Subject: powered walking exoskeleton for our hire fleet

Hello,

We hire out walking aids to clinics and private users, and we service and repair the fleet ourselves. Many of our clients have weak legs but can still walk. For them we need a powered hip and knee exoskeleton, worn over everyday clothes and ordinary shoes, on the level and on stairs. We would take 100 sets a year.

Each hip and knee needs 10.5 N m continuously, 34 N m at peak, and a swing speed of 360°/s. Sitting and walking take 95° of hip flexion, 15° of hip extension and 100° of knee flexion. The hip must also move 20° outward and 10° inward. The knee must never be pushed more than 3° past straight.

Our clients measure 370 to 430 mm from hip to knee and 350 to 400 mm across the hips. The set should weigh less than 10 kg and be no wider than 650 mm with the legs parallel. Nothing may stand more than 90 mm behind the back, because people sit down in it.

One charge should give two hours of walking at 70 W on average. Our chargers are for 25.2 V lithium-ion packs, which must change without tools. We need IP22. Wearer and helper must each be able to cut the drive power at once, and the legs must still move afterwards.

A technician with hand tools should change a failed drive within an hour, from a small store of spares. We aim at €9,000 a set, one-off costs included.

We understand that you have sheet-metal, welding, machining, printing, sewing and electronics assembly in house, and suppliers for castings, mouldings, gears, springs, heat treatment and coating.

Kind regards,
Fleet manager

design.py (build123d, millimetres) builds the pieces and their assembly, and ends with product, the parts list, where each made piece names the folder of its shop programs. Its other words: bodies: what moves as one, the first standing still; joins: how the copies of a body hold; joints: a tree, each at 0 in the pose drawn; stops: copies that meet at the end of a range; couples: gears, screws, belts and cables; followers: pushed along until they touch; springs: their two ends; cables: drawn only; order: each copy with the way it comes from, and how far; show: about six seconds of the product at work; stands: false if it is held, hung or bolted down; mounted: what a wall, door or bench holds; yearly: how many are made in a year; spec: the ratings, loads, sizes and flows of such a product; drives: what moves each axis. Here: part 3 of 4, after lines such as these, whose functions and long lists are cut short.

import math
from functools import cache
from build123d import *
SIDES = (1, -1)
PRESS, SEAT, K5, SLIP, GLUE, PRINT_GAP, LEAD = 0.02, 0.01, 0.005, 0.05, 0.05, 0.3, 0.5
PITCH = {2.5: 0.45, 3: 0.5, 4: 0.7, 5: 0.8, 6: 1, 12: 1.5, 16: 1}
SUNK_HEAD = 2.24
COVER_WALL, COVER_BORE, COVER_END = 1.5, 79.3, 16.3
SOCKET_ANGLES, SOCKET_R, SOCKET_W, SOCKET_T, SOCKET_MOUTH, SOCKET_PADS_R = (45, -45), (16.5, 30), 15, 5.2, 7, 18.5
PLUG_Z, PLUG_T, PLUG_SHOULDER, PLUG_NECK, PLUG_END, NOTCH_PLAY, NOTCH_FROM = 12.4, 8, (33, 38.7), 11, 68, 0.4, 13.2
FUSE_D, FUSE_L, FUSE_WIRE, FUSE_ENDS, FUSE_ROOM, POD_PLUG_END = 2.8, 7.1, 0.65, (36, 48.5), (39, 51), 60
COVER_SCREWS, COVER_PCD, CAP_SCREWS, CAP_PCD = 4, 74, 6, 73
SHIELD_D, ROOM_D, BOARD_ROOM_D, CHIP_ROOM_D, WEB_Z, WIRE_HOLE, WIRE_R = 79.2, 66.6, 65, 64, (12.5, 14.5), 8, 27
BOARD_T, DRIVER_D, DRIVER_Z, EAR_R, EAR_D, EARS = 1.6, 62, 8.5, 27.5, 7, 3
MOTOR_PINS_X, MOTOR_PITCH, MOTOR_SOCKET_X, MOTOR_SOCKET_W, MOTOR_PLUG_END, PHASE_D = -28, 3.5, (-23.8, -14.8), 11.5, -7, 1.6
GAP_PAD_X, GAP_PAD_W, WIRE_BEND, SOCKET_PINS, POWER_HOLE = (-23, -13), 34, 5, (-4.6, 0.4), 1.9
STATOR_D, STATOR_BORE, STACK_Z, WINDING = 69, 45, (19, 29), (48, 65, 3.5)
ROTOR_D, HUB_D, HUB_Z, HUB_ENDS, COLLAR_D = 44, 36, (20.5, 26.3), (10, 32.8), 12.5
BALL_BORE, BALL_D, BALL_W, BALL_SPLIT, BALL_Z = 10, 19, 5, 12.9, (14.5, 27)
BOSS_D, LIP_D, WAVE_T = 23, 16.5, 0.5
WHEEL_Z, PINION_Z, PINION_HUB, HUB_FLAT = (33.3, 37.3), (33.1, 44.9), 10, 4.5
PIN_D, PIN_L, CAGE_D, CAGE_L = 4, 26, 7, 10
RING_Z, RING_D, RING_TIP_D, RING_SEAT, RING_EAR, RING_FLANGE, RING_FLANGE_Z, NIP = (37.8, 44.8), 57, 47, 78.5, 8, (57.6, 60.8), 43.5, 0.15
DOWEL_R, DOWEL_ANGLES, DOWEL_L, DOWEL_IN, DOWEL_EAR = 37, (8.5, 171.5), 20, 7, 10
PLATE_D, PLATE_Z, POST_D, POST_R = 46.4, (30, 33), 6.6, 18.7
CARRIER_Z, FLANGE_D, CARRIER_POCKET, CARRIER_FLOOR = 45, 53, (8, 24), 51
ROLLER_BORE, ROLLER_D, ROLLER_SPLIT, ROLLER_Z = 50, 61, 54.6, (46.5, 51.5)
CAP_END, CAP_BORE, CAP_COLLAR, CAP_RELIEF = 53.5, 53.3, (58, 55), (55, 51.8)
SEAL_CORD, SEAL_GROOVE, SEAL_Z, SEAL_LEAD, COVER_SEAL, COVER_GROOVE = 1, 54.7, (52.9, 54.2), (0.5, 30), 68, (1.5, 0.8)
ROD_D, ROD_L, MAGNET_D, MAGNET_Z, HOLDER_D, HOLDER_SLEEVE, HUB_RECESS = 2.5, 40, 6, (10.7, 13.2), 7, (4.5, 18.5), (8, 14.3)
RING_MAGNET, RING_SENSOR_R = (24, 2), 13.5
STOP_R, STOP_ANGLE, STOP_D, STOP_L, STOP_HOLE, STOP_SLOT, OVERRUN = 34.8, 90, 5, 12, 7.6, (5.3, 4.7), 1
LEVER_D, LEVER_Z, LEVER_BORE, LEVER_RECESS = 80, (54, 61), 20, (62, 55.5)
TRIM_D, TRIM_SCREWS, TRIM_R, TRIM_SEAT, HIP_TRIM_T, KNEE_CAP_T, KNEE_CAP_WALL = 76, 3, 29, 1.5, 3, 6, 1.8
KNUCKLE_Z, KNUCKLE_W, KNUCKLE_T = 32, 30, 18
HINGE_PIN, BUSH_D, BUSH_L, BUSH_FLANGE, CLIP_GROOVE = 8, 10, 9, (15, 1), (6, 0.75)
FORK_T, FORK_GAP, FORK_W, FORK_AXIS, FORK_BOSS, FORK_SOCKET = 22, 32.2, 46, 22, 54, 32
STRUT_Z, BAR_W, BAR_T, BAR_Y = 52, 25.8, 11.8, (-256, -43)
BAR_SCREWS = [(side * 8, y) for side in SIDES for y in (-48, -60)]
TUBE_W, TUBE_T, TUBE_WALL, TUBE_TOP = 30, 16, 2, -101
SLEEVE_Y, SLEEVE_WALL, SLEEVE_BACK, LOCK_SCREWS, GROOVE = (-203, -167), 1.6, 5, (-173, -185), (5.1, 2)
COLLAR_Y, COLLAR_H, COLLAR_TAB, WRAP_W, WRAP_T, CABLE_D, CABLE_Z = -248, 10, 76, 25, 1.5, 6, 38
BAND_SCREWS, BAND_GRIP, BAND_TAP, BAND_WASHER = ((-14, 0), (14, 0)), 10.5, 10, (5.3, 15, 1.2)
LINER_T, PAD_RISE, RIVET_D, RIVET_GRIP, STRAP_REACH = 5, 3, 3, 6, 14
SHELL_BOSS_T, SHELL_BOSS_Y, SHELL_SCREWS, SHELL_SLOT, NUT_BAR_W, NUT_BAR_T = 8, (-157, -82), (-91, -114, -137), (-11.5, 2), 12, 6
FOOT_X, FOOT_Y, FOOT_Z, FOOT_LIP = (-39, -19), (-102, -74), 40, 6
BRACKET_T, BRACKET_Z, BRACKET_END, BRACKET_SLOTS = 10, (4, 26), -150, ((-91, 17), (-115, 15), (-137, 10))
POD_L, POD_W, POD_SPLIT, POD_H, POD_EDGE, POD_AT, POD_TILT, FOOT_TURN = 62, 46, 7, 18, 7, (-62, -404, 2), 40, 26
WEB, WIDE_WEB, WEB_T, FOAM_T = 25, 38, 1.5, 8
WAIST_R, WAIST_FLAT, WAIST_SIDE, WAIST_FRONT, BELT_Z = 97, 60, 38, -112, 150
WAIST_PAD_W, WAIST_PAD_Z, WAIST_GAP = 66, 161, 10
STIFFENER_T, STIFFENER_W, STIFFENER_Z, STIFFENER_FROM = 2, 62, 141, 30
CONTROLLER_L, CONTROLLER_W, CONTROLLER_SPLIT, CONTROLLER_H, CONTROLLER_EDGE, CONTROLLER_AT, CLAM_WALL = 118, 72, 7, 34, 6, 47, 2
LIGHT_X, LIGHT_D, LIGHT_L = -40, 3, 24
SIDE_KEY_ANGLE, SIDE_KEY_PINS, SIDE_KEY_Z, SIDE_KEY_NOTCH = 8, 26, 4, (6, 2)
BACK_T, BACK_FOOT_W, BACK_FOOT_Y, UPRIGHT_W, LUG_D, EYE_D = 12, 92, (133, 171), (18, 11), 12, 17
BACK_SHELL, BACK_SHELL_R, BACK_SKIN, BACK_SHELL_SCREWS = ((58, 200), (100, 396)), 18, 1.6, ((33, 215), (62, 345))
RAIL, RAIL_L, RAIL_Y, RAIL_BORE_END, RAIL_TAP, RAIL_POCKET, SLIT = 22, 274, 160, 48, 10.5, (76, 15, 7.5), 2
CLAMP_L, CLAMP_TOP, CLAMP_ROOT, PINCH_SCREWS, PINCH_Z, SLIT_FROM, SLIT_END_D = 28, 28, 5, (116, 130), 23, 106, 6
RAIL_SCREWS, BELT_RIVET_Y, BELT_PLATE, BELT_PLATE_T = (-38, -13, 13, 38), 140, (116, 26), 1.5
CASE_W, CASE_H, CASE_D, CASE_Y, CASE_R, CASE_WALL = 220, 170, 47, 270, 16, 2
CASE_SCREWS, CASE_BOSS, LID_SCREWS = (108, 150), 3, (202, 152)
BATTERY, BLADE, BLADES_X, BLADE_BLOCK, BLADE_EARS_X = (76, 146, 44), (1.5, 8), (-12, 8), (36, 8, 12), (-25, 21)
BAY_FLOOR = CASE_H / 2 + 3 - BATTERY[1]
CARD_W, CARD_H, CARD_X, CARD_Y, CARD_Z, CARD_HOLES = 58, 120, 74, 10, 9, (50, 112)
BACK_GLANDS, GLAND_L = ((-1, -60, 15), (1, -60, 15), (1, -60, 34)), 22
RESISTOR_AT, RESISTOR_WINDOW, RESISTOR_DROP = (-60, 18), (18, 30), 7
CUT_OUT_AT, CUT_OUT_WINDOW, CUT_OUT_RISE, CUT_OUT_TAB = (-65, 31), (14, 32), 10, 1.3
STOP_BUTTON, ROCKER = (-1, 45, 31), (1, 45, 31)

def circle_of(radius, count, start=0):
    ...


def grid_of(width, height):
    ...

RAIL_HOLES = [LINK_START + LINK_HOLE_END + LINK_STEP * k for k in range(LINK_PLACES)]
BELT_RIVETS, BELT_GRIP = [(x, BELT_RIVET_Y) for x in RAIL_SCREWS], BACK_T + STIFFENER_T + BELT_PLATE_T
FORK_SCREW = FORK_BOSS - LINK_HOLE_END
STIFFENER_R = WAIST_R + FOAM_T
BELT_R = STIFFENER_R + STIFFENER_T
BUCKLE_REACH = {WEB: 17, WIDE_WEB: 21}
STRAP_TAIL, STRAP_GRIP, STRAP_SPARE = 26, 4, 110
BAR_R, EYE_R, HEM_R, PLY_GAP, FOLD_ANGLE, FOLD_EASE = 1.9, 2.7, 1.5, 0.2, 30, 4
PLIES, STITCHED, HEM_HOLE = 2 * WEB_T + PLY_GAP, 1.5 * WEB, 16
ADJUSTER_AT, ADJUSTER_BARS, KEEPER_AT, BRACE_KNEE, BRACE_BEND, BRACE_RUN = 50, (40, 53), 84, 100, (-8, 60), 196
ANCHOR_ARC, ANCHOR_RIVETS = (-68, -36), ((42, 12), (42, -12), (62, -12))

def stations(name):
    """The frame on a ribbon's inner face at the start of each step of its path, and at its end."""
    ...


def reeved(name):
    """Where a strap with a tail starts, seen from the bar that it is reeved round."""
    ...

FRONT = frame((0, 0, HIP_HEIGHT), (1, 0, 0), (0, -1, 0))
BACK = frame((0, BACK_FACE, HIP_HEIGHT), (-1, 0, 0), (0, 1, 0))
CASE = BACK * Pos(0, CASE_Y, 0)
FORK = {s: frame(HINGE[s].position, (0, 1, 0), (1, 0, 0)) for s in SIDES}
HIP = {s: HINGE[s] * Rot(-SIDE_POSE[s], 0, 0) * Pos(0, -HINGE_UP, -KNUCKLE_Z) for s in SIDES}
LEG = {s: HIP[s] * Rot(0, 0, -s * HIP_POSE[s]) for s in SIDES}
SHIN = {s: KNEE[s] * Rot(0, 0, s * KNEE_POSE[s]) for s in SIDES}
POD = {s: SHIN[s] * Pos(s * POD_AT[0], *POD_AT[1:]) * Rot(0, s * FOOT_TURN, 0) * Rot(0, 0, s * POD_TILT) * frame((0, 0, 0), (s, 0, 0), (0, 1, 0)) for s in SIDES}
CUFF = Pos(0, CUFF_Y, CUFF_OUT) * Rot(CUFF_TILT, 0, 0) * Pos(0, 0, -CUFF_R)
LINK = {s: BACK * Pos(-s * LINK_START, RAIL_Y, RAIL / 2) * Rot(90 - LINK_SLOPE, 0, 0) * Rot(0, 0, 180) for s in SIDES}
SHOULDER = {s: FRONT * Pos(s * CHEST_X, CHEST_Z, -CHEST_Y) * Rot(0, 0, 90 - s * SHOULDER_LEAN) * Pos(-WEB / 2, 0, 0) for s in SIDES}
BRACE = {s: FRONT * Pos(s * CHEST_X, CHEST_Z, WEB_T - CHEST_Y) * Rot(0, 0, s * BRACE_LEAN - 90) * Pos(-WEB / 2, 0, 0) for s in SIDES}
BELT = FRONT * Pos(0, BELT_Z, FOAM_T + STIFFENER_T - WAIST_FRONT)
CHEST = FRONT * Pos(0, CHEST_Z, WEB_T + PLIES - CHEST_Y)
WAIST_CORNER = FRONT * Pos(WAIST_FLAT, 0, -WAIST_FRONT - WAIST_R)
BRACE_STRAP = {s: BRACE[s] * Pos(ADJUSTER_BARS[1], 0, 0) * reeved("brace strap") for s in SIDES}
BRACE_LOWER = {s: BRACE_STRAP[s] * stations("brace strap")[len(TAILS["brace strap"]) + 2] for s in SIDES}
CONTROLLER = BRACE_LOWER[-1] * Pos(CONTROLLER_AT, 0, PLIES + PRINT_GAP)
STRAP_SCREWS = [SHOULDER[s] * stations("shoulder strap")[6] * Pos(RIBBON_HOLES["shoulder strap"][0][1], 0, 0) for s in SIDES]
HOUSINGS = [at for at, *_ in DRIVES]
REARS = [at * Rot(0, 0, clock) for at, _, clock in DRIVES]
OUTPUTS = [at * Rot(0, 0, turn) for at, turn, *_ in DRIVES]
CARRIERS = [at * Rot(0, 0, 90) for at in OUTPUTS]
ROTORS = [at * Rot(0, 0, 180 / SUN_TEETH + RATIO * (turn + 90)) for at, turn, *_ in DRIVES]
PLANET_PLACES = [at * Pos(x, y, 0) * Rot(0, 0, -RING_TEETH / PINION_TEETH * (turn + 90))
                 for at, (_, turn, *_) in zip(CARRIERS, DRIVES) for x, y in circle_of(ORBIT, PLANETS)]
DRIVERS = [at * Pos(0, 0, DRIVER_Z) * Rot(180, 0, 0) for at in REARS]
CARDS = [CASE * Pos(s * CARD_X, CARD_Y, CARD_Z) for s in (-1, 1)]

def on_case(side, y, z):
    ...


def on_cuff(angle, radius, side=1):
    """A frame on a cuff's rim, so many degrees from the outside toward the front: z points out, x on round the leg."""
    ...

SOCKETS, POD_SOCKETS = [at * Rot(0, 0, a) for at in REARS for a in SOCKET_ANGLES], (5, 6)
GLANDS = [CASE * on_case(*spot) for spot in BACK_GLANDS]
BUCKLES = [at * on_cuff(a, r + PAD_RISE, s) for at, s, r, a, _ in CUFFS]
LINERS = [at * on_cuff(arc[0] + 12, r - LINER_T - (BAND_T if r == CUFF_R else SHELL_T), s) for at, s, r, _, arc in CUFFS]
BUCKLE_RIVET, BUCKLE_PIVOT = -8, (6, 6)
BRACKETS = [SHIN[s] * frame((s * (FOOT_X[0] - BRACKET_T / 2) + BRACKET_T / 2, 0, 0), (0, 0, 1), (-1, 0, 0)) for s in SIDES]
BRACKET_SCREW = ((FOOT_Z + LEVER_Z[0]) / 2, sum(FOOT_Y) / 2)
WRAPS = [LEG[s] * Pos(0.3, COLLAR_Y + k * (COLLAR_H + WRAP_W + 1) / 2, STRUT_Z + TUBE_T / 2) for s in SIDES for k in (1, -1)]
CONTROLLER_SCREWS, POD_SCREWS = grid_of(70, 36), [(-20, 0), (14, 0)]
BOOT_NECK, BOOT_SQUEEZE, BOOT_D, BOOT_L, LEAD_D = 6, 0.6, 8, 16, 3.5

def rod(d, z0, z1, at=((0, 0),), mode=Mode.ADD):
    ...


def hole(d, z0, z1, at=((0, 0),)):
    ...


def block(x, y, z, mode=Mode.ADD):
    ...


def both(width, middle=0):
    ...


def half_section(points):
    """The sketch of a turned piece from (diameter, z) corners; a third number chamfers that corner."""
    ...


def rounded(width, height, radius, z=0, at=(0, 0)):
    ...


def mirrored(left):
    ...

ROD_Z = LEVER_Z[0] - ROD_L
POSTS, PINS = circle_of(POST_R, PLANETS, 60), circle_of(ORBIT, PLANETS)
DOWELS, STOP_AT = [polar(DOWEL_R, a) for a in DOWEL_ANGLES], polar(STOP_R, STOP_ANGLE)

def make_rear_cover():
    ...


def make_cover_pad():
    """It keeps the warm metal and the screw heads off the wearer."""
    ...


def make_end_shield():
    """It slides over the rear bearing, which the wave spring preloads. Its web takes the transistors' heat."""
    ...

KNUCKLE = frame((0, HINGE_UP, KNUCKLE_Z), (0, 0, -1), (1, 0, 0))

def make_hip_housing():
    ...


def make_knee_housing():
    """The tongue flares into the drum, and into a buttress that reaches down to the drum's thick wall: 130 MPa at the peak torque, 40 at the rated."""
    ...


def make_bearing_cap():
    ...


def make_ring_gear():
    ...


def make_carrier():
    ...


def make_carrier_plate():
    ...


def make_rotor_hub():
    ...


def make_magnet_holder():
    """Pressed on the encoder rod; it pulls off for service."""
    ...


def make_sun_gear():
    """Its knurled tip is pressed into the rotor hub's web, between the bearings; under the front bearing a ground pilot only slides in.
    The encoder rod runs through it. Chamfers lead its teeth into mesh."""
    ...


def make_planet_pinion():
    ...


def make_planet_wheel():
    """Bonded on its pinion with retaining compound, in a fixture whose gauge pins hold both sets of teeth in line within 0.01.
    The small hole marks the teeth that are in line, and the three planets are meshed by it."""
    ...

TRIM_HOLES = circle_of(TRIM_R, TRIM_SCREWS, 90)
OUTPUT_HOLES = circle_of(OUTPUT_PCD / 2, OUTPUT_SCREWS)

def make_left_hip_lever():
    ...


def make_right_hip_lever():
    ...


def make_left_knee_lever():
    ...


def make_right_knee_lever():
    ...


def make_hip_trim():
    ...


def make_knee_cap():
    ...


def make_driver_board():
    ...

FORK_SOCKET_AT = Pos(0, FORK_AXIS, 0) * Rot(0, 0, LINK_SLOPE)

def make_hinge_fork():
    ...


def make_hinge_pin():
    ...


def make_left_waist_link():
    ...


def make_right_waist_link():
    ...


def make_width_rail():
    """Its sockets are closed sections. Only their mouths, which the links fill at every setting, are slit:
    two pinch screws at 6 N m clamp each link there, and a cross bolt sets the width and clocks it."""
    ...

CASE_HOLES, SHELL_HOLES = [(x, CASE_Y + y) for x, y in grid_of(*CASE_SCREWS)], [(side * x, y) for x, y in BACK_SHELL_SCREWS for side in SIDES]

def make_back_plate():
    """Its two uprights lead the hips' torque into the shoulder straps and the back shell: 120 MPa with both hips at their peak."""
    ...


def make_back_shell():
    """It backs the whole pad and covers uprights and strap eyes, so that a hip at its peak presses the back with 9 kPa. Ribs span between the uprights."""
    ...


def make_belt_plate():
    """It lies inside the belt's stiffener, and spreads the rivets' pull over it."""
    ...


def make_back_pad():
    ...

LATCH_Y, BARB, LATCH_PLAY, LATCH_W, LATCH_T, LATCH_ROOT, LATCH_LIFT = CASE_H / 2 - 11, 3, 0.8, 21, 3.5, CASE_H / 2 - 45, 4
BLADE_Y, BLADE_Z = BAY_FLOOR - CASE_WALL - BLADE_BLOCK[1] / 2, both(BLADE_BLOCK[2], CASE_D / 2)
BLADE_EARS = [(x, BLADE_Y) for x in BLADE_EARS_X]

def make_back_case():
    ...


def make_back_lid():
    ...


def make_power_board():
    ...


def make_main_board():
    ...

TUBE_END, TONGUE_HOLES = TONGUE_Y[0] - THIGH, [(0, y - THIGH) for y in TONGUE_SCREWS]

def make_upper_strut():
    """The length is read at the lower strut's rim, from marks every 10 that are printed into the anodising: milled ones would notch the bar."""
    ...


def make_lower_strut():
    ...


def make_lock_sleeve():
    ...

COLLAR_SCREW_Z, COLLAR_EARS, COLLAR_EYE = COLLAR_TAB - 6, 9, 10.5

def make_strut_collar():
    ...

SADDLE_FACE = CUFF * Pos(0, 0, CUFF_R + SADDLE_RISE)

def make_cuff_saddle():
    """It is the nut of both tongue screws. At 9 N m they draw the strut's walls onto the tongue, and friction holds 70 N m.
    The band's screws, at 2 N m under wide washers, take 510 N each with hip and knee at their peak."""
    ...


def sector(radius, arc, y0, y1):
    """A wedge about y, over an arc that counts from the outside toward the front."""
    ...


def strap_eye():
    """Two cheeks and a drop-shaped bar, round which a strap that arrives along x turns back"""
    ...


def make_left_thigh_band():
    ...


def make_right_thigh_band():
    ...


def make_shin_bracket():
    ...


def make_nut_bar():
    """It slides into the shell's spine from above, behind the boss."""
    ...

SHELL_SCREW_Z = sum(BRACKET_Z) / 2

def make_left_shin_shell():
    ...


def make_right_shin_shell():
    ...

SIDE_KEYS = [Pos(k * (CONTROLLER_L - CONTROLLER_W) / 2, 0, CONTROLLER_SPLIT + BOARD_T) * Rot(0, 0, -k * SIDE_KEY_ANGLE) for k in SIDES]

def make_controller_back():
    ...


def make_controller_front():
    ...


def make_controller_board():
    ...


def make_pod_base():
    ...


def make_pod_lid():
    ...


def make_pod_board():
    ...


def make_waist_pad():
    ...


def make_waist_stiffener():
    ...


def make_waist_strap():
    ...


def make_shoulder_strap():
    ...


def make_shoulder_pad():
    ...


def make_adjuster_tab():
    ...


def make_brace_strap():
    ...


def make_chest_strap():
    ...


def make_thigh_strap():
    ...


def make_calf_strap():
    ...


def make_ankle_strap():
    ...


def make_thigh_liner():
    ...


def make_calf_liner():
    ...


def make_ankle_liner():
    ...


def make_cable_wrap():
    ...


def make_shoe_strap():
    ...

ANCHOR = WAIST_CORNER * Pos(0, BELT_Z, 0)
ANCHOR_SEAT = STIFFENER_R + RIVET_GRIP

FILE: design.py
@cache
def make_left_belt_anchor():
    """It is riveted through the waist strap to the stiffener; the brace strap goes round the bar of its eye and is sewn to itself."""
    eye = ANCHOR.inverse() * BRACE_LOWER[1] * Pos(BRACE_RUN, 0, 0)
    with BuildPart() as piece:
        with BuildSketch(Plane.XZ):
            Circle(BELT_R + 7)
        extrude(amount=WIDE_WEB / 2 + 5, both=True)
        fillet(piece.edges().filter_by(GeomType.CIRCLE), 3)
        extrude(sector(2 * BELT_R, ANCHOR_ARC, -40, 40), 80, dir=(0, -1, 0), mode=Mode.INTERSECT)
        with Locations(eye):
            add(strap_eye())
            block((-12, 6), (-WEB / 2 - 4.5, 6), (-26, -6))
        with Locations(Rot(90, 0, 0)):
            hole(2 * BELT_R + 0.2, -60, 60)
            hole(2 * (BELT_R + WEB_T), *both(WIDE_WEB + 1))
        with Locations(*[Pos(0, y, 0) * on_cuff(-a, ANCHOR_SEAT) for a, y in ANCHOR_RIVETS]):
            hole(RIVET_D + 0.2, -RIVET_GRIP, 0)
            hole(6.5, 0, 20)
    return piece.part


def make_right_belt_anchor():
    return mirrored(make_left_belt_anchor())

# ---- Bought pieces
def turned(points):
    with BuildPart() as piece:
        revolve(half_section(points), Axis.Z)
    return piece.part


def ring(bore, outside, z0, z1, *edge):
    return turned([(d, z, *edge) for d, z in ((bore, z0), (outside, z0), (outside, z1), (bore, z1))])


def screw(kind, d, length):
    head = {"button": {2.5: (4.7, 1.4), 3: (5.7, 1.65), 4: (7.6, 2.2), 5: (9.5, 2.75), 6: (10.5, 3.3)},
            "pan": {2.2: (4.2, 1.8), 2.9: (5.5, 2.4)}}.get(kind, {}).get(d, (d, 0))
    top = {"sunk": [(d, (1 - SUNK_HEAD) * d / 2), (SUNK_HEAD * d, 0)], "set": [(d, 0)]}.get(
        kind, [(d, 0), (head[0], 0), (head[0], head[1] * 0.2), (head[0] * 0.82, head[1] * 0.62), (head[0] * 0.45, head[1])])
    tip = [(0.6, -length), (d, 0.8 * d - length)] if kind == "pan" else [(d, -length, d / 8)]
    with BuildPart() as piece:
        revolve(half_section([(0, -length), *tip, *top, (0, head[1])]), Axis.Z)
        with BuildSketch(Plane.XY.offset(head[1])):
            RegularPolygon(0.3 * d, 6)
        extrude(amount=-d * 0.35, mode=Mode.SUBTRACT)
    return piece.part


def nut(d, across, height):
    with BuildPart() as piece:
        with BuildSketch():
            RegularPolygon(across / 2, 6, major_radius=False)
            Circle(d / 2, mode=Mode.SUBTRACT)
        extrude(amount=height)
    return piece.part


def lock_nut():
    with BuildPart() as piece:
        add(nut(6, 10, 5.2))
        revolve(half_section([(6, 5.2), (9.4, 5.2), (8, 7), (6, 7)]), Axis.Z)
    return piece.part


def dowel(d, length):
    return turned([(0, 0), (d, 0, d / 10), (d, length, d / 10), (0, length)])


def rivet(d, grip):
    head = [(1.75 * d, 0), (1.4 * d, 0.35 * d), (0.6 * d, 0.57 * d), (0, 0.6 * d)]
    return turned([(d, 0), *head, *[(r, -grip - z) for r, z in head[::-1]], (d, -grip)])


def e_clip():
    with BuildPart() as piece:
        rod(12, 0, 0.7)
        hole(CLIP_GROOVE[0], 0, 0.7)
        block(both(5.3), (0, 7), (0, 0.7), Mode.SUBTRACT)
    return piece.part


def stator():
    inner, outer, high = WINDING
    with BuildPart() as piece:
        rod(STATOR_D - GLUE, *STACK_Z)
        hole(STATOR_BORE, *STACK_Z)
        # Twelve wound teeth
        with BuildSketch(Plane.XY.offset(STACK_Z[0] - high)):
            with PolarLocations((inner + outer) / 4 - 0.2, 12):
                RectangleRounded((outer - inner) / 2 - 0.6, 11, 3)
        extrude(amount=STACK_Z[1] - STACK_Z[0] + 2 * high)
    return piece.part


def rotor():
    return turned([(HUB_D, STACK_Z[0]), (ROTOR_D, STACK_Z[0]), (ROTOR_D, STACK_Z[1]), (HUB_D - 4, STACK_Z[1]), (HUB_D - 4, HUB_Z[1]), (HUB_D, HUB_Z[1])])


def socket():
    """An XT30 (2+2), lying on the board."""
    with BuildPart() as piece:
        block(SOCKET_R, both(SOCKET_W), (DRIVER_Z, DRIVER_Z + SOCKET_T))
        block((SOCKET_R[1] - SOCKET_MOUTH, SOCKET_R[1]), both(SOCKET_W - 1.2), both(SOCKET_T - 1.2, DRIVER_Z + SOCKET_T / 2), Mode.SUBTRACT)
    return piece.part


def plug(cable_d, end):
    """Its mate, moulded onto the cable with a shoulder and a tapered sleeve."""
    section = lambda r, width, height, corner: Plane.YZ.offset(r) * rounded(width, height, corner, at=(0, PLUG_Z))
    with BuildPart() as piece:
        block((SOCKET_R[1] - SOCKET_MOUTH, SOCKET_R[1]), both(SOCKET_W - 1.2), both(SOCKET_T - 1.2, DRIVER_Z + SOCKET_T / 2))
        block((SOCKET_R[1], PLUG_SHOULDER[0]), both(SOCKET_W), (DRIVER_Z + 0.1, DRIVER_Z + SOCKET_T))
        block(PLUG_SHOULDER, both(SOCKET_W), both(PLUG_T, PLUG_Z))
        extrude(section(PLUG_SHOULDER[1], PLUG_NECK, PLUG_T, 2), 12)
        loft([section(PLUG_SHOULDER[1] + 12, PLUG_NECK, PLUG_T, 2), section(end, cable_d + 1.2, cable_d + 1.2, cable_d / 2 + 0.2)])
    return piece.part


FUSE_AXIS = Pos(0, 0, PLUG_Z) * Rot(0, 90, 0)


def pod_plug():
    """Its sleeve has a room for the fuse, which is soldered to the supply contact; the thin lead starts behind it."""
    with BuildPart() as piece:
        add(plug(LEAD_D + 1, POD_PLUG_END))
        block(FUSE_ROOM, both(PLUG_NECK - 3), both(LEAD_D + 1, PLUG_Z), Mode.SUBTRACT)
        with Locations(FUSE_AXIS):
            hole(LEAD_D, FUSE_ROOM[1], POD_PLUG_END)
            hole(FUSE_WIRE + GLUE, FUSE_ENDS[0], FUSE_ROOM[0])
    return piece.part


def pod_fuse():
    with BuildPart() as piece:
        rod(FUSE_WIRE, *FUSE_ENDS)
        rod(FUSE_D, FUSE_ROOM[0], FUSE_ROOM[0] + FUSE_L)
    return piece.part


def motor_socket():
    with BuildPart() as piece:
        block(MOTOR_SOCKET_X, both(MOTOR_SOCKET_W), (BOARD_T, BOARD_T + SOCKET_T))
        block((MOTOR_PINS_X - 1, MOTOR_SOCKET_X[0]), both(2 * MOTOR_PITCH + 2), (BOARD_T, BOARD_T + 3.5))
        block((MOTOR_SOCKET_X[1] - 6, MOTOR_SOCKET_X[1]), both(MOTOR_SOCKET_W - 1.2), both(SOCKET_T - 1.2, BOARD_T + SOCKET_T / 2), Mode.SUBTRACT)
    return piece.part


def motor_plug():
    with BuildPart() as piece:
        block((MOTOR_SOCKET_X[1] - 6, MOTOR_SOCKET_X[1]), both(MOTOR_SOCKET_W - 1.2), both(SOCKET_T - 1.2, BOARD_T + SOCKET_T / 2))
        block((MOTOR_SOCKET_X[1], MOTOR_PLUG_END), both(MOTOR_SOCKET_W), both(SOCKET_T - 0.2, BOARD_T + SOCKET_T / 2))
    return piece.part


def gland():
    with BuildPart() as piece:
        add(nut(12, 15, 3.5))
        revolve(half_section([(6.6, -8), (12, -8), (12, 5.5), (16.7, 5.5), (16.7, 16), (12, GLAND_L), (6.6, GLAND_L)]), Axis.Z)
    return piece.part


def boot():
    return turned([(LEAD_D, -CLAM_WALL - 2), (BOOT_D, -CLAM_WALL - 2), (BOOT_D, -CLAM_WALL - 0.4), (BOOT_NECK, -CLAM_WALL - 0.4), (BOOT_NECK, 0), (BOOT_D, 0),
                   (LEAD_D + 2, BOOT_L), (LEAD_D, BOOT_L)])


def stop_button():
    return turned([(0, -20), (15, -20), (15, -8), (16, -8), (16, 0), (20, 0), (20, 4), (13, 4), (13, 9), (29, 9), (29, 14), (20, 17), (0, 18)])


def rocker():
    with BuildPart() as piece:
        block(both(19), both(12.7), (-11, 0))
        block(both(7.8), both(4.8), (-17.1, -11))
        block(both(21), both(15), (0, 2))
        with BuildSketch(Plane.XZ):
            Polygon((-8.3, 2), (8.3, 2), (8.3, 5), (-8.3, 3), align=None)
        extrude(amount=5, both=True)
    return piece.part


def side_key():
    with BuildPart() as piece:
        block(both(7.4), (SIDE_KEY_PINS - 1, SIDE_KEY_PINS + 2.6), (0, 7.4))
        with Locations(Pos(0, SIDE_KEY_PINS, SIDE_KEY_Z) * Rot(-90, 0, 0)):
            rod(3.5, 0, 8.35)
    return piece.part


def blade_section(x, y, wider=0, longer=0):
    with BuildSketch(Plane.XZ.offset(-y)) as sketch:
        with Locations((x, CASE_D / 2)):
            Rectangle(BLADE[0] + 2 * wider, BLADE[1] + 2 * longer)
    return sketch.sketch


def battery():
    top = CASE_WALL + 0.5 + BATTERY[2]
    with BuildPart() as piece:
        block(both(BATTERY[0]), (BAY_FLOOR, BAY_FLOOR + BATTERY[1]), (top - BATTERY[2], top))
        fillet(piece.edges().filter_by(Axis.Y), 6)
        block(both(18), (LATCH_Y - LATCH_PLAY, LATCH_Y + 9), (CASE_D - BARB, top), Mode.SUBTRACT)
        for x in BLADES_X:
            block(both(BLADE[0], x), (BAY_FLOOR, BAY_FLOOR + 9), both(BLADE[1] + 1, CASE_D / 2), Mode.SUBTRACT)
            loft([blade_section(x, BAY_FLOOR, 0.8, 1.3), blade_section(x, BAY_FLOOR + 2, 0, 0.5)], mode=Mode.SUBTRACT)
        block(both(44), (CASE_H / 2, CASE_H / 2 + 11), both(5, CASE_D / 2))
    return piece.part


def battery_connector():
    """Two pointed blades moulded into a block with screw ears."""
    middle, thick = sum(BLADES_X) / 2, both(BLADE_BLOCK[1], BLADE_Y)
    with BuildPart() as piece:
        block(both(BLADE_BLOCK[0], middle), thick, BLADE_Z)
        block(both(BLADE_BLOCK[0] + 18, middle), thick, (BLADE_Z[0], BLADE_Z[0] + 3))
        hole(3.2, *BLADE_Z, BLADE_EARS)
        for x in BLADES_X:
            block(both(BLADE[0], x), (thick[1], BAY_FLOOR + 6), both(BLADE[1], CASE_D / 2))
            loft([blade_section(x, BAY_FLOOR + 6), blade_section(x, BAY_FLOOR + 8, -0.6, -1)])
    return piece.part


def brake_resistor():
    with BuildPart() as piece:
        block(both(16), (-15, 6), (0, 5))
        block(both(11), (-20, -15), (2, 4))
        hole(3.6, 0, 5)
    return piece.part


def cut_out():
    with BuildPart() as piece:
        block(both(10.2), (-3, 16), (0, CUT_OUT_TAB))
        block(both(10.2), (3.5, 16), (0, 4.5))
        block(both(6.5), (16, 21), (2, 3.5))
        hole(3.6, 0, CUT_OUT_TAB)
    return piece.part


def gap_pad():
    """At its free thickness; the transistors press 0.5 into it."""
    with BuildPart() as piece:
        block(GAP_PAD_X, both(GAP_PAD_W), (WEB_Z[0] - 3.5, WEB_Z[0]))
    return piece.part


def strap_bar(x, web):
    with Locations(Pos(x, 0, WEB_T + BAR_R) * Rot(90, 0, 0)):
        rod(2 * BAR_R, *both(web + 2))


def buckle_half(web, male):
    """Half of a side-release buckle: the strap's eye at +x, and either the waisted socket or the prongs that go into it."""
    reach, width = BUCKLE_REACH[web], web + 7
    with BuildPart() as piece:
        extrude(rounded(15, width, 3, -2, (reach + 1.5, 0)), 9)
        block((reach - 4, reach + 6), both(web + 1), (-2, 7), Mode.SUBTRACT)
        block((reach, reach + 9), both(web + 1), (-2, 4), Mode.SUBTRACT)
        strap_bar(reach, web)
        if male:
            with Locations((0, 0), (0, width / 2 - 7), (0, 7 - width / 2)):
                block((-6, reach - 5), both(4), (0, 4))
        else:
            with BuildSketch(Plane.XY.offset(-2)):
                RectangleRounded(2 * reach - 12.2, width, 2)
                with Locations((reach - 6.5, 0)):
                    Rectangle(4, width - 6)
                with Locations(*[(0, k * (width / 2 + reach / 5)) for k in SIDES]):
                    Circle(reach / 2, mode=Mode.SUBTRACT)
            extrude(amount=9)
            fillet(piece.edges().group_by(Axis.Z)[-1].filter_by(Axis.Y).sort_by(Axis.X)[0], 1.5)
            block((-reach, 7), both(width - 9), (0, 4), Mode.SUBTRACT)
    return piece.part


def strap_adjuster():
    """A ladder lock: one bar for the tab, one for the strap, and a nose that presses the tail on the strap."""
    with BuildPart() as piece:
        extrude(rounded(38, WEB + 8, 4, -2), 8.5)
        block((-19, 13), both(WEB + 1), (0, 7), Mode.SUBTRACT)
        block((-15, 19), both(WEB + 1), (-2, PLIES + 0.1), Mode.SUBTRACT)
        for x in ADJUSTER_BARS:
            strap_bar(x - ADJUSTER_AT, WEB)
    return piece.part


def strap_keeper():
    with BuildPart() as piece:
        extrude(rounded(14, WEB + 8, 4, -2), PLIES + 4)
        block(both(14), both(WEB + 1), (0, PLIES), Mode.SUBTRACT)
        block(both(4), both(WEB + 1), (-2, 6), Mode.SUBTRACT)
    return piece.part


def buckle_base():
    with BuildPart() as piece:
        # Its tail is round about the rivet
        with BuildSketch() as plate:
            Rectangle(29, WEB + 4)
            fillet(plate.vertices().group_by(Axis.X)[0], 8.5)
            fillet(plate.vertices().group_by(Axis.X)[-1], 3)
        extrude(amount=WEB_T)
        block((-1.5, 15), both(WEB + 0.5), (0, WEB_T), Mode.SUBTRACT)
        with BuildSketch(Plane.XZ.offset(WEB / 2 + 0.25), Plane.XZ.offset(-WEB / 2 - 2)):
            Polygon((-6, 0), (11.5, 0), (11.5, 7), (8, 10), (3, 10), align=None)
        extrude(amount=1.75)
        hole(RIVET_D + 0.1, 0, WEB_T, [(BUCKLE_RIVET, 0)])
        with Locations(Pos(BUCKLE_PIVOT[0], 0, BUCKLE_PIVOT[1]) * Rot(90, 0, 0)):
            rod(3, *both(WEB + 1))
    return piece.part


def buckle_lever():
    with BuildPart() as piece:
        with BuildSketch(Plane.XZ):
            with BuildLine():
                ThreePointArc((6, 9.5), (-12, 10.5), (-30, 7.5))
                Line((-30, 7.5), (-29.5, 5.5))
                ThreePointArc((-29.5, 5.5), (-12, 8.3), (6, 7))
                Line((6, 7), (6, 9.5))
            make_face()
            # The eccentric cam bites 0.4 into the strap; the strap's pull draws it tighter
            with Locations((BUCKLE_PIVOT[0], BUCKLE_PIVOT[1] - 0.6)):
                Circle(BUCKLE_PIVOT[1] - 0.2 - WEB_T)
            with Locations(BUCKLE_PIVOT):
                Circle(1.55, mode=Mode.SUBTRACT)
        extrude(amount=9, both=True)
    return piece.part


def flanged_bush():
    return turned([(HINGE_PIN + 0.03, -BUSH_L), (BUSH_D + 2 * PRESS, -BUSH_L, 0.3), (BUSH_D + 2 * PRESS, 0), (BUSH_FLANGE[0], 0), BUSH_FLANGE, (HINGE_PIN + 0.03, BUSH_FLANGE[1])])


def o_ring(mean):
    with BuildPart() as piece:
        Torus(mean / 2, SEAL_CORD / 2)
    return piece.part


def spread(places, points, z, flip=False):
    """A place at each point of each frame, at the height z; flipped ones point the other way."""
    return [at * Pos(x, y, z) * Rot(180 * flip, 0, 0) for at in places for x, y in points]


def copies(places, piece):
    return [at * piece for at in places]


LEGS, SHINS, PODS = ([frames[s] for s in SIDES] for frames in (LEG, SHIN, POD))
CENTRE = [(0, 0)]
HINGE_PINS = [FORK[s] * Rot(0, 90, 0) for s in SIDES]
FORK_SCREWS = [FORK[s] * FORK_SOCKET_AT * Pos(FORK_SCREW, 0, 0) * Rot(-90, 0, 0) for s in SIDES]
RAIL_BOLTS = [BACK * Pos(-s * RAIL_HOLES[0], RAIL_Y, RAIL / 2) * Rot(90, 0, 0) for s in SIDES]
PINCH_BOLTS = [BACK * Pos(-s * x, RAIL_Y, PINCH_Z) * Rot(90, 0, 0) for s in SIDES for x in PINCH_SCREWS]
COLLAR_BOLTS = [LEG[s] * Pos(0, COLLAR_Y, COLLAR_SCREW_Z) * Rot(0, -90 * s, 0) for s in SIDES]
FOOT_SCREWS = [SHIN[s] * Pos(s * FOOT_X[0], *BRACKET_SCREW[::-1]) * Rot(0, -90 * s, 0) for s in SIDES]
SHELL_FACES = [SHIN[s] * Pos(s * FOOT_X[0], 0, SHELL_SCREW_Z) * Rot(0, -90 * s, 0) for s in SIDES]
BOOTS = [at * Pos(length / 2, 0, z) * Rot(0, 90, 0) for at, length, z in ((PODS[0], POD_L, POD_SPLIT), (PODS[1], POD_L, POD_SPLIT), (CONTROLLER, CONTROLLER_L, CONTROLLER_SPLIT))]
SHOE_LOOP = Pos(0, 0, POD_H) * Rot(0, 0, 90) * (stations("shoe strap")[10] * Pos(POD_W / 2 - POD_EDGE, 0, 0)).inverse()
ANCHORS = {1: ANCHOR, -1: ANCHOR * Pos(-2 * WAIST_FLAT, 0, 0)}
ANCHOR_RIVETS_AT = [ANCHORS[s] * Pos(0, y, 0) * on_cuff(-a, ANCHOR_SEAT, s) for s in SIDES for a, y in ANCHOR_RIVETS]
CUFF_STRAPS = [at * Pos(STRAP_GRIP, 0, 0) * stations("thigh strap")[4].inverse() for at in BUCKLES]
HALVES = (Rot(0, 0, 0), Rot(0, 0, 180))
# The helper's stop button on the back unit, and the wearer's on the chest
STOP_BUTTONS, ROCKER_AT = [CASE * on_case(*STOP_BUTTON), CONTROLLER * Pos(0, 0, CONTROLLER_H)], CASE * on_case(*ROCKER)

if __name__ == "__main__":
    assembly = Compound(children=[
        BACK * make_back_plate(),  # Back plate-1
        BACK * Pos(0, RAIL_Y, 0) * make_width_rail(),  # Width rail-1
        *copies(spread([BACK], [(x, RAIL_Y) for x in RAIL_SCREWS], -BACK_T, True), screw("button", 5, 20)),  # Rail screw
        LINK[1] * make_left_waist_link(),  # Left waist link-1
        LINK[-1] * make_right_waist_link(),  # Right waist link-1
        *copies(spread(RAIL_BOLTS, CENTRE, RAIL / 2) + spread(FORK_SCREWS, CENTRE, FORK_T / 2), screw("button", 6, 30)),  # Link screw
        *copies(spread(RAIL_BOLTS, CENTRE, -RAIL / 2, True) + spread(FORK_SCREWS, CENTRE, -FORK_T / 2, True), lock_nut()),  # Link nut
        *copies(spread(PINCH_BOLTS, CENTRE, RAIL / 2), screw("button", 5, 20)),  # Pinch screw
        *copies(FORK.values(), make_hinge_fork()),  # Hinge fork
        *copies(HINGE_PINS, make_hinge_pin()),  # Hinge pin
        *copies(spread(HINGE_PINS, CENTRE, FORK_W / 2 + 0.12), e_clip()),  # Hinge clip
        *copies([HIP[s] * KNUCKLE * Rot(a, 0, 0) * Pos(0, 0, KNUCKLE_W / 2) for s in SIDES for a in (0, 180)], flanged_bush()),  # Hinge bush

        CASE * make_back_case(),  # Back case-1
        CASE * make_back_lid(),  # Back lid-1
        *copies(spread([CASE], grid_of(*CASE_SCREWS), CASE_BOSS), screw("button", 4, 10)),  # Case screw
        *copies(spread([CASE], grid_of(*LID_SCREWS), CASE_D), ring(3, 4, -5, 0)),  # Lid insert
        *copies(spread([CASE], grid_of(*LID_SCREWS), CASE_D + CASE_WALL), screw("button", 3, 8)),  # Lid screw
        CARDS[0] * make_power_board(),  # Power board-1
        CARDS[1] * make_main_board(),  # Main board-1
        *copies(spread(CARDS, grid_of(*CARD_HOLES), BOARD_T), screw("pan", 2.9, 8)),  # Card screw
        CASE * battery(),  # Battery-1
        CASE * battery_connector(),  # Battery connector-1
        *copies(spread([CASE], BLADE_EARS, BLADE_Z[0] + 3), screw("pan", 2.9, 9.5)),  # Connector screw
        CASE * Pos(*RESISTOR_AT) * brake_resistor(),  # Brake resistor-1
        CASE * Pos(*RESISTOR_AT, 5) * screw("button", 3, 12),  # Resistor screw-1
        CASE * Pos(*CUT_OUT_AT) * cut_out(),  # Thermal cut-out-1
        CASE * Pos(*CUT_OUT_AT, CUT_OUT_TAB) * screw("button", 3, 8),  # Cut-out screw-1
        *copies(STOP_BUTTONS, stop_button()),  # Stop button
        *copies(spread(STOP_BUTTONS, CENTRE, -CASE_WALL - 3), nut(16, 19, 3)),  # Stop button nut
        ROCKER_AT * rocker(),  # Main switch-1
        *copies(GLANDS, gland()),  # Cable gland
        *copies(spread(GLANDS, CENTRE, -CASE_WALL - 3), nut(12, 15, 3)),  # Gland nut

        *copies(HOUSINGS[:2], make_hip_housing()),  # Hip housing
        *copies(HOUSINGS[2:], make_knee_housing()),  # Knee housing
        *copies(spread(HOUSINGS, DOWELS, RING_Z[0] - DOWEL_IN), dowel(PIN_D, DOWEL_L)),  # Cap dowel
        *copies(HOUSINGS, make_ring_gear()),  # Ring gear
        *copies(HOUSINGS, make_bearing_cap()),  # Bearing cap
        *copies(spread(HOUSINGS, circle_of(CAP_PCD / 2, CAP_SCREWS), CAP_END), screw("sunk", 3, 22)),  # Cap screw
        *copies(spread(HOUSINGS, CENTRE, sum(SEAL_Z) / 2), o_ring(FLANGE_D + SEAL_CORD)),  # Output seal
        *copies(HOUSINGS, ring(ROLLER_SPLIT + 0.1, ROLLER_D, *ROLLER_Z, 0.2)),  # Output bearing outer
        *copies(OUTPUTS, ring(ROLLER_BORE, ROLLER_SPLIT, *ROLLER_Z, 0.2)),  # Output bearing inner
        *copies(spread(HOUSINGS, [STOP_AT], CAP_END - STOP_HOLE + 0.5), dowel(STOP_D, STOP_L)),  # Stop pin
        *copies(CARRIERS, make_carrier()),  # Carrier
        *copies(CARRIERS, make_carrier_plate()),  # Carrier plate
        *copies(spread(CARRIERS, POSTS, PLATE_Z[0], True), screw("sunk", 3, 10)),  # Carrier screw
        *copies(spread(CARRIERS, PINS, PLATE_Z[0] + 0.5), dowel(PIN_D, PIN_L)),  # Planet pin
        *copies(PLANET_PLACES, make_planet_pinion()),  # Planet pinion
        *copies(PLANET_PLACES, make_planet_wheel()),  # Planet wheel
        *copies(PLANET_PLACES, ring(PIN_D, CAGE_D, *both(CAGE_L, sum(PINION_Z) / 2))),  # Needle cage
        *copies(spread(CARRIERS, CENTRE, ROD_Z), dowel(ROD_D, ROD_L)),  # Encoder rod
        *copies(CARRIERS, make_magnet_holder()),  # Magnet holder
        *copies(CARRIERS, ring(0, MAGNET_D, *MAGNET_Z)),  # Output magnet
        *copies(REARS, stator()),  # Stator
        *copies(ROTORS, rotor()),  # Rotor
        *copies(ROTORS, make_rotor_hub()),  # Rotor hub
        *copies(ROTORS, make_sun_gear()),  # Sun gear
        *copies(spread(ROTORS, CENTRE, HUB_ENDS[0]), ring(BALL_BORE + GLUE, RING_MAGNET[0], 0, RING_MAGNET[1])),  # Rotor magnet
        *copies(spread(REARS, CENTRE, BALL_Z[0]) + spread(CARRIERS, CENTRE, BALL_Z[1]), ring(BALL_SPLIT + 0.1, BALL_D, 0, BALL_W, 0.3)),  # Rotor bearing outer
        *copies(spread(ROTORS, CENTRE, BALL_Z[0]) + spread(ROTORS, CENTRE, BALL_Z[1]), ring(BALL_BORE, BALL_SPLIT, 0, BALL_W, 0.2)),  # Rotor bearing inner
        *copies(spread(REARS, CENTRE, BALL_Z[0]), ring(15, BALL_D + PRESS, -WAVE_T, 0)),  # Wave spring
        *copies(REARS, make_end_shield()),  # End shield
        *copies(DRIVERS, make_driver_board()),  # Driver board
        *copies(SOCKETS, socket()),  # Socket
        *copies([at for n, at in enumerate(SOCKETS) if n not in POD_SOCKETS], plug(CABLE_D, PLUG_END)),  # Plug
        *copies([SOCKETS[n] for n in POD_SOCKETS], pod_plug()),  # Pod plug
        *copies([SOCKETS[n] * FUSE_AXIS for n in POD_SOCKETS], pod_fuse()),  # Pod fuse
        *copies(DRIVERS, motor_socket()),  # Motor socket
        *copies(DRIVERS, motor_plug()),  # Motor plug
        *copies(spread(DRIVERS, circle_of(EAR_R, EARS), BOARD_T), screw("button", 2.5, 6)),  # Driver screw
        *copies(REARS, gap_pad()),  # Thermal pad
        *copies(spread(REARS, CENTRE, COVER_WALL + COVER_GROOVE[1] / 2), o_ring(COVER_SEAL)),  # Cover seal
        *copies(REARS, make_rear_cover()),  # Rear cover
        *copies(spread(REARS, circle_of(COVER_PCD / 2, COVER_SCREWS), 0, True), screw("button", 2.5, 20)),  # Cover screw
        *copies(REARS, make_cover_pad()),  # Cover pad
        LEG[1] * make_left_hip_lever(),  # Left hip lever-1
        LEG[-1] * make_right_hip_lever(),  # Right hip lever-1
        SHIN[1] * make_left_knee_lever(),  # Left knee lever-1
        SHIN[-1] * make_right_knee_lever(),  # Right knee lever-1
        *copies(spread(OUTPUTS, OUTPUT_HOLES, LEVER_Z[1]), screw("sunk", 4, 14)),  # Lever screw
        *copies(LEGS, make_hip_trim()),  # Hip trim
        *copies(SHINS, make_knee_cap()),  # Knee cap
        *copies(spread(OUTPUTS, TRIM_HOLES, LEVER_Z[1] + TRIM_SEAT), screw("button", 3, 6)),  # Trim screw

        *copies(LEGS, make_upper_strut()),  # Upper strut
        *copies(spread(LEGS, BAR_SCREWS, LEVER_Z[1]), screw("sunk", 4, 14)),  # Strut screw
        *copies(LEGS, make_lower_strut()),  # Lower strut
        *copies(LEGS, make_lock_sleeve()),  # Lock sleeve
        *copies(spread(LEGS, [(0, y) for y in LOCK_SCREWS], STRUT_Z + BAR_T / 2 - GROOVE[1] + 10), screw("set", 5, 10)),  # Lock screw
        *copies(LEGS, make_strut_collar()),  # Strut collar
        *copies(spread(COLLAR_BOLTS, CENTRE, COLLAR_EARS / 2), screw("button", 3, 12)),  # Collar screw
        *copies(spread(COLLAR_BOLTS, CENTRE, -COLLAR_EARS / 2, True), nut(3, 5.5, 2.4)),  # Collar nut
        *copies(WRAPS, make_cable_wrap()),  # Cable wrap
        *copies(LEGS, make_cuff_saddle()),  # Cuff saddle
        *copies(spread(LEGS, TONGUE_HOLES, STRUT_Z + TUBE_T / 2), screw("button", 6, 25)),  # Tongue screw
        *copies(spread([at * SADDLE_FACE for at in LEGS], BAND_SCREWS, -BAND_GRIP, True), ring(*BAND_WASHER[:2], 0, BAND_WASHER[2])),  # Band washer
        *copies(spread([at * SADDLE_FACE for at in LEGS], BAND_SCREWS, -BAND_GRIP - BAND_WASHER[2], True), screw("button", 5, 20)),  # Band screw
        LEG[1] * CUFF * make_left_thigh_band(),  # Left thigh band-1
        LEG[-1] * CUFF * make_right_thigh_band(),  # Right thigh band-1
        *copies(BRACKETS, make_shin_bracket()),  # Shin bracket
        *copies(spread(FOOT_SCREWS, CENTRE, BRACKET_T), screw("button", 6, 25)),  # Bracket screw
        *copies(spread(SHELL_FACES, CENTRE, -SHELL_BOSS_T), make_nut_bar()),  # Nut bar
        *copies(spread(SHELL_FACES, [(0, y) for y in SHELL_SCREWS], BRACKET_T), screw("button", 5, 25)),  # Shell screw
        SHIN[1] * make_left_shin_shell(),  # Left shin shell-1

        SHIN[-1] * make_right_shin_shell(),  # Right shin shell-1
        *copies(BUCKLES, buckle_base()),  # Buckle base
        *copies(BUCKLES, buckle_lever()),  # Buckle lever
        *copies(spread(BUCKLES, [(BUCKLE_RIVET, 0)], WEB_T), rivet(RIVET_D, RIVET_GRIP)),  # Cuff rivet
        *copies(CUFF_STRAPS[:2], make_thigh_strap()),  # Thigh strap
        *copies(CUFF_STRAPS[2:4], make_calf_strap()),  # Calf strap
        *copies(CUFF_STRAPS[4:], make_ankle_strap()),  # Ankle strap
        *copies(LINERS[:2], make_thigh_liner()),  # Thigh liner
        *copies(LINERS[2:4], make_calf_liner()),  # Calf liner
        *copies(LINERS[4:], make_ankle_liner()),  # Ankle liner

        *copies(PODS, make_pod_base()),  # Pod base
        *copies(PODS, make_pod_lid()),  # Pod lid
        *copies(spread(PODS, CENTRE, POD_SPLIT), make_pod_board()),  # Pod board
        *copies(spread(PODS, POD_SCREWS, POD_SPLIT - 2, True), screw("pan", 2.2, 9.5)),  # Pod screw
        *copies([at * SHOE_LOOP for at in PODS], make_shoe_strap()),  # Shoe strap
        *copies(BOOTS, boot()),  # Cable boot
        CONTROLLER * make_controller_back(),  # Controller back-1
        CONTROLLER * make_controller_front(),  # Controller front-1
        CONTROLLER * Pos(0, 0, CONTROLLER_SPLIT) * make_controller_board(),  # Controller board-1
        CONTROLLER * Pos(LIGHT_X, 0, CONTROLLER_H + 0.5 - LIGHT_L) * dowel(LIGHT_D, LIGHT_L),  # Controller light-1
        *copies([CONTROLLER * at for at in SIDE_KEYS], side_key()),  # Side key
        *copies(spread([CONTROLLER], CONTROLLER_SCREWS, CONTROLLER_SPLIT - 2, True), screw("pan", 2.9, 13)),  # Controller screw

        BACK * make_back_shell(),  # Back shell-1
        *copies(spread([BACK], SHELL_HOLES, -BACK_T - BACK_SKIN, True), screw("button", 3, 8)),  # Back shell screw
        BACK * Pos(0, 0, -BACK_T - BACK_SKIN - FOAM_T) * make_back_pad(),  # Back pad-1
        WAIST_CORNER * Pos(0, STIFFENER_Z, 0) * Rot(0, STIFFENER_FROM, 0) * Pos(0, 0, STIFFENER_R) * make_waist_stiffener(),  # Waist stiffener-1
        BACK * Pos(0, BELT_RIVET_Y, -BELT_GRIP) * make_belt_plate(),  # Belt plate-1
        *copies(spread([BACK], BELT_RIVETS, 0), rivet(4, BELT_GRIP)),  # Belt rivet
        FRONT * Pos(WAIST_GAP, WAIST_PAD_Z, -WAIST_FRONT) * make_waist_pad(),  # Waist pad-1
        *copies([BELT * half * Pos(BUCKLE_REACH[WIDE_WEB], 0, 0) * reeved("waist strap") for half in HALVES], make_waist_strap()),  # Waist strap
        BELT * buckle_half(WIDE_WEB, True),  # Waist buckle plug-1
        BELT * HALVES[1] * buckle_half(WIDE_WEB, False),  # Waist buckle socket-1
        ANCHOR * make_left_belt_anchor(),  # Left belt anchor-1
        ANCHORS[-1] * make_right_belt_anchor(),  # Right belt anchor-1
        *copies(ANCHOR_RIVETS_AT, rivet(RIVET_D, RIVET_GRIP)),  # Anchor rivet
        *copies(SHOULDER.values(), make_shoulder_strap()),  # Shoulder strap
        *copies(spread(STRAP_SCREWS, CENTRE, PLIES), ring(5.3, 15, 0, 2)),  # Strap washer
        *copies(spread(STRAP_SCREWS, CENTRE, PLIES + 2), screw("button", 5, 16)),  # Strap screw
        *copies([at * stations("shoulder strap")[2] * Pos(0, 0, -FOAM_T) for at in SHOULDER.values()], make_shoulder_pad()),  # Shoulder pad
        *copies(BRACE.values(), make_adjuster_tab()),  # Adjuster tab
        *copies(BRACE_STRAP.values(), make_brace_strap()),  # Brace strap
        *copies(spread(BRACE.values(), [(ADJUSTER_AT, 0)], 0), strap_adjuster()),  # Strap adjuster
        *copies(spread(BRACE.values(), [(KEEPER_AT, 0)], 0), strap_keeper()),  # Strap keeper
        *copies([CHEST * half * Pos(BUCKLE_REACH[WEB], 0, 0) * reeved("chest strap") for half in HALVES], make_chest_strap()),  # Chest strap
        CHEST * buckle_half(WEB, True),  # Chest buckle plug-1
        CHEST * HALVES[1] * buckle_half(WEB, False),  # Chest buckle socket-1
    ])


# ---- The product's lists
def spot(at, x=0, y=0, z=0):
    return [round(v, 3) for v in (at * Pos(x, y, z)).position]


def way(at, x=0, y=0, z=1):
    return [round(v, 6) for v in ((at * Pos(x, y, z)).position - at.position).normalized()]


def nth(name, k, count):
    """The copies of a piece that belong to the k-th drive, leg or cuff, which has count of them."""
    return [f"{name}-{k * count + i + 1}" for i in range(count)]


def one(name, k=0):
    return f"{name}-{k + 1}"


def made(material, finish, *names):
    return {name: {"folder": name.lower().replace(" ", "_"), "material": material, "finish": finish} for name in names}


def unit(name, material, finish, grams, **more):
    return {"bought": name, "material": material, "finish": finish, "grams": grams, **more}


def thread(d, z0, z1, male):
    return [{"male": male, "d": d, "pitch": PITCH[d], "from": [0, 0, z0], "to": [0, 0, z1]}]


def put(names, at=None, along=(0, 0, 1), travel=60):
    return {"put": names if isinstance(names, list) else [names], **({"from": way(at, *along), "travel": travel} if at else {})}


def laid(*names):
    # Straps are threaded in; pads and liners are limp and are bent into place by hand
    return [{"put": [name], "in_place": "threaded"} for name in names]


def group(name, *steps):
    return {"group": name, "steps": list(steps)}


OUT, IN, UP, DOWN = (0, 0, 1), (0, 0, -1), (0, 1, 0), (0, -1, 0)
HAND = ("left", "right")
AXES = [f"{hand} {joint}" for joint in ("hip", "knee") for hand in HAND]
FIXED = [f"{hand} {link}" for link in ("hip drum", "lower thigh") for hand in HAND]
MOVED = [f"{hand} {link}" for link in ("upper thigh", "shin") for hand in HAND]
HOUSING = ["Hip housing-1", "Hip housing-2", "Knee housing-1", "Knee housing-2"]
LEVER = ["Left hip lever-1", "Right hip lever-1", "Left knee lever-1", "Right knee lever-1"]
TRIM = ["Hip trim-1", "Hip trim-2", "Knee cap-1", "Knee cap-2"]
PLUG = [*nth("Plug", 0, 5), *nth("Pod plug", 0, 2), "Plug-6"]
BAND = ["Left thigh band-1", "Right thigh band-1"] + ["Left shin shell-1", "Right shin shell-1"] * 2
CUFF_STRAP, CUFF_LINER = ([one(f"{cuff} {kind}", k) for cuff in ("Thigh", "Calf", "Ankle") for k in (0, 1)] for kind in ("strap", "liner"))
FLEXION = [way(at, z=sense) for at, sense in zip(HOUSINGS, (-1, 1, 1, -1))]

BLACK, BLUE, BRIGHT, WEBBING = "black anodised", "#2f86d6 plastic", "aluminium", "#1b1b1d fabric"
MOTOR = "frameless brushless motor 69 x 10, 10 poles, 24 V, 0.7 N m rated, 2.2 N m at 15 A, with thermistor"
# At the joint: 17 times the motor's torque at 93%, less 0.5 N m for the seal. The winding has 0.147 N m/A and 0.44 ohm a phase:
# the rated torque at 360 degrees a second takes 21.7 V, and the peak is there up to 160 degrees a second.
# The rating is the motor's. Walking takes about 5 N m rms; under longer loads the driver eases off by the thermistor and keeps the housing under 48 C.
RATED, PEAK = 10.5, 34
CONNECTOR = "keyed connector pair XT30 (2+2), 2 x 15 A, 30 A peak, + 2 signal contacts"
MOTOR_CONNECTOR = "keyed connector pair MR30, 3 x 15 A, 30 A peak"
PIECES = {
    **made("aluminium 6061-T6", BLACK, "Hip housing", "Knee housing", "Rear cover", "Hinge fork", "Width rail", "Left hip lever", "Right hip lever"),
    **made("aluminium 6061-T6", BRIGHT, "End shield", "Left knee lever", "Right knee lever"),
    **made("aluminium 6061-T6", "dark grey anodised", "Lower strut", "Cuff saddle"),
    **made("aluminium 7075-T6", "dark grey anodised", "Upper strut"),
    **made("alloy steel 42CrMo4", "dark grey paint", "Left waist link", "Right waist link"),
    **made("aluminium 7075-T6", BRIGHT, "Carrier", "Carrier plate", "Rotor hub", "Shin bracket", "Bearing cap", "Nut bar"),
    **made("brass C360", "brass", "Magnet holder"),
    **made("aluminium 7075-T6", BLACK, "Back plate", "Belt plate", "Lock sleeve"),
    **made("case-hardening steel 16MnCr5", "blackened steel", "Sun gear", "Planet pinion", "Planet wheel"),
    # The ring is cut from bar that is sold quenched and tempered to 30 HRC
    **made("alloy steel 42CrMo4", "blackened steel", "Ring gear"),
    **made("stainless steel 420", "stainless steel", "Hinge pin"),
    **made("PA12", BLUE, "Hip trim", "Strut collar", "Left thigh band", "Right thigh band", "Pod base", "Pod lid"),
    **made("PA12", "#222225 plastic", "Left shin shell", "Right shin shell", "Back case", "Back lid", "Back shell", "Left belt anchor", "Right belt anchor"),
    **made("PA12", "#3c3c41 plastic", "Controller back", "Controller front"),
    **made("PA12", "#b9b8b5 plastic", "Knee cap"),
    **made("ABS", "#1f4788 plastic", "Waist stiffener"),
    **made("fabric", WEBBING, "Waist strap", "Shoulder strap", "Adjuster tab", "Brace strap", "Chest strap", "Thigh strap", "Calf strap", "Ankle strap", "Shoe strap", "Cable wrap"),
    # The foam is sold with a knitted face
    **made("foam", "#252528 fabric", "Waist pad", "Shoulder pad", "Back pad", "Thigh liner", "Calf liner", "Ankle liner", "Cover pad"),
    **made("FR4", "green", "Driver board", "Power board", "Main board", "Controller board", "Pod board"),
    "Stator": unit(MOTOR, "steel", "copper", 125),
    "Rotor": unit(MOTOR, "steel", "nickel", 37),
    "Output bearing outer": unit("crossed roller bearing 50 x 61 x 5", "steel", "steel", 19),
    "Output bearing inner": unit("crossed roller bearing 50 x 61 x 5", "steel", "steel", 13),
    "Needle cage": unit("needle bearing K4x7x10", "steel", "steel", 0.7),
    "Planet pin": unit("hardened and ground bearing pin 4 h5 x 26", "bearing steel 100Cr6", "steel", 2.5),
    "Stop pin": unit("hardened and ground dowel pin ISO 8734 5 m6 x 12", "bearing steel 100Cr6", "steel", 1.8),
    "Cap dowel": unit("hardened and ground dowel pin ISO 8734 4 m6 x 20", "bearing steel 100Cr6", "steel", 2),
    "Wave spring": unit("split wave spring that clings in a 19 mm bearing seat, free height 1.2", "spring steel", "steel", 0.2),
    "Output magnet": unit("diametric disc magnet 6 x 2.5", "steel", "nickel", 0.5),
    "Rotor magnet": unit("encoder ring magnet 24 x 10 x 2, 10 poles on its rim", "steel", "nickel", 5.5),
    "Thermal pad": unit("soft thermal gap pad 34 x 10 x 3.5", "silicone", "grey rubber", 2.5),
    "Hinge bush": unit("flanged polymer plain bearing 8 x 10 x 10", "acetal (POM)", "dark grey plastic", 0.5),
    "Socket": unit(CONNECTOR, "PA6", "black plastic", 2),
    "Plug": unit(CONNECTOR, "PA6", "black plastic", 5),
    "Pod plug": unit(CONNECTOR, "PA6", "black plastic", 5),
    "Pod fuse": unit("axial fuse 2.8 x 7.1, 0.5 A fast, 125 V, breaks 300 A", "bakelite", "green plastic", 0.2),
    "Motor socket": unit(MOTOR_CONNECTOR, "PA6", "#d9b52b plastic", 1.5),
    "Motor plug": unit(MOTOR_CONNECTOR, "PA6", "#d9b52b plastic", 1.5),
    "Gland nut": unit("gland lock nut M12 x 1.5", "PA6", "black plastic", 0.4, threads=thread(12, 0, 3, False)),
    "Battery": unit("lithium-ion battery pack 7S2P 25.2 V 6 Ah 151 Wh, high-drain cells, 45 A, with protection and thermistor", "PC-ABS V0", "black plastic", 790),
    "Battery connector": unit("two-pole battery blade connector 8 x 1.5, 45 A, with leads", "PA6-GF30 V0", "black plastic", 9),
    "Brake resistor": unit("thick-film power resistor TO-247, 4.7 ohm, 100 W, with leads", "bakelite", "black plastic", 6),
    "Thermal cut-out": unit("bimetal thermostat TO-220, normally closed, opens at 70 C, 48 V 0.5 A, with leads", "PPS-GF40", "black plastic", 2),
    "Stop button": unit("latching emergency stop button 16 mm, normally closed, 24 V 3 A", "PC", "#c0281e plastic", 18, threads=thread(16, 0, -8, True)),
    "Stop button nut": unit("panel nut M16 x 1", "PA6", "black plastic", 1, threads=thread(16, 0, 3, False)),
    "Controller light": unit("press-fit light pipe 3 x 24", "PC", "#cfdbe4 plastic", 0.2),
    "Side key": unit("right-angle tactile switch 6 x 6, 3.5 N, 12 V 50 mA", "PA6", "black plastic", 0.4),
    "Cable boot": unit("strain relief grommet for a 3.5 mm cable", "rubber", "black rubber", 0.6),
    # The buckles' grip is a cam on the webbing
    "Buckle base": unit("self-locking cam buckle for 25 mm webbing", "steel", "stainless steel", 9),
    "Buckle lever": unit("self-locking cam buckle for 25 mm webbing", "PA6", "#d8283c plastic", 3),
    "Waist buckle plug": unit("side-release buckle 38 mm", "acetal (POM)", "#2a2a2e plastic", 6),
    "Waist buckle socket": unit("side-release buckle 38 mm", "acetal (POM)", "#2a2a2e plastic", 12),
    "Chest buckle plug": unit("side-release buckle 25 mm", "acetal (POM)", "#2a2a2e plastic", 3),
    "Chest buckle socket": unit("side-release buckle 25 mm", "acetal (POM)", "#2a2a2e plastic", 7),
    "Strap adjuster": unit("ladder lock buckle 25 mm", "acetal (POM)", "#2a2a2e plastic", 7),
    "Strap keeper": unit("strap keeper 25 mm", "acetal (POM)", "#2a2a2e plastic", 2),
    "Strap washer": unit("thick washer DIN 7349 5.3", "steel", "stainless steel", 2.4),
    "Band washer": unit("wide washer ISO 7093 5.3 x 15 x 1.2", "steel", "stainless steel", 1.5),
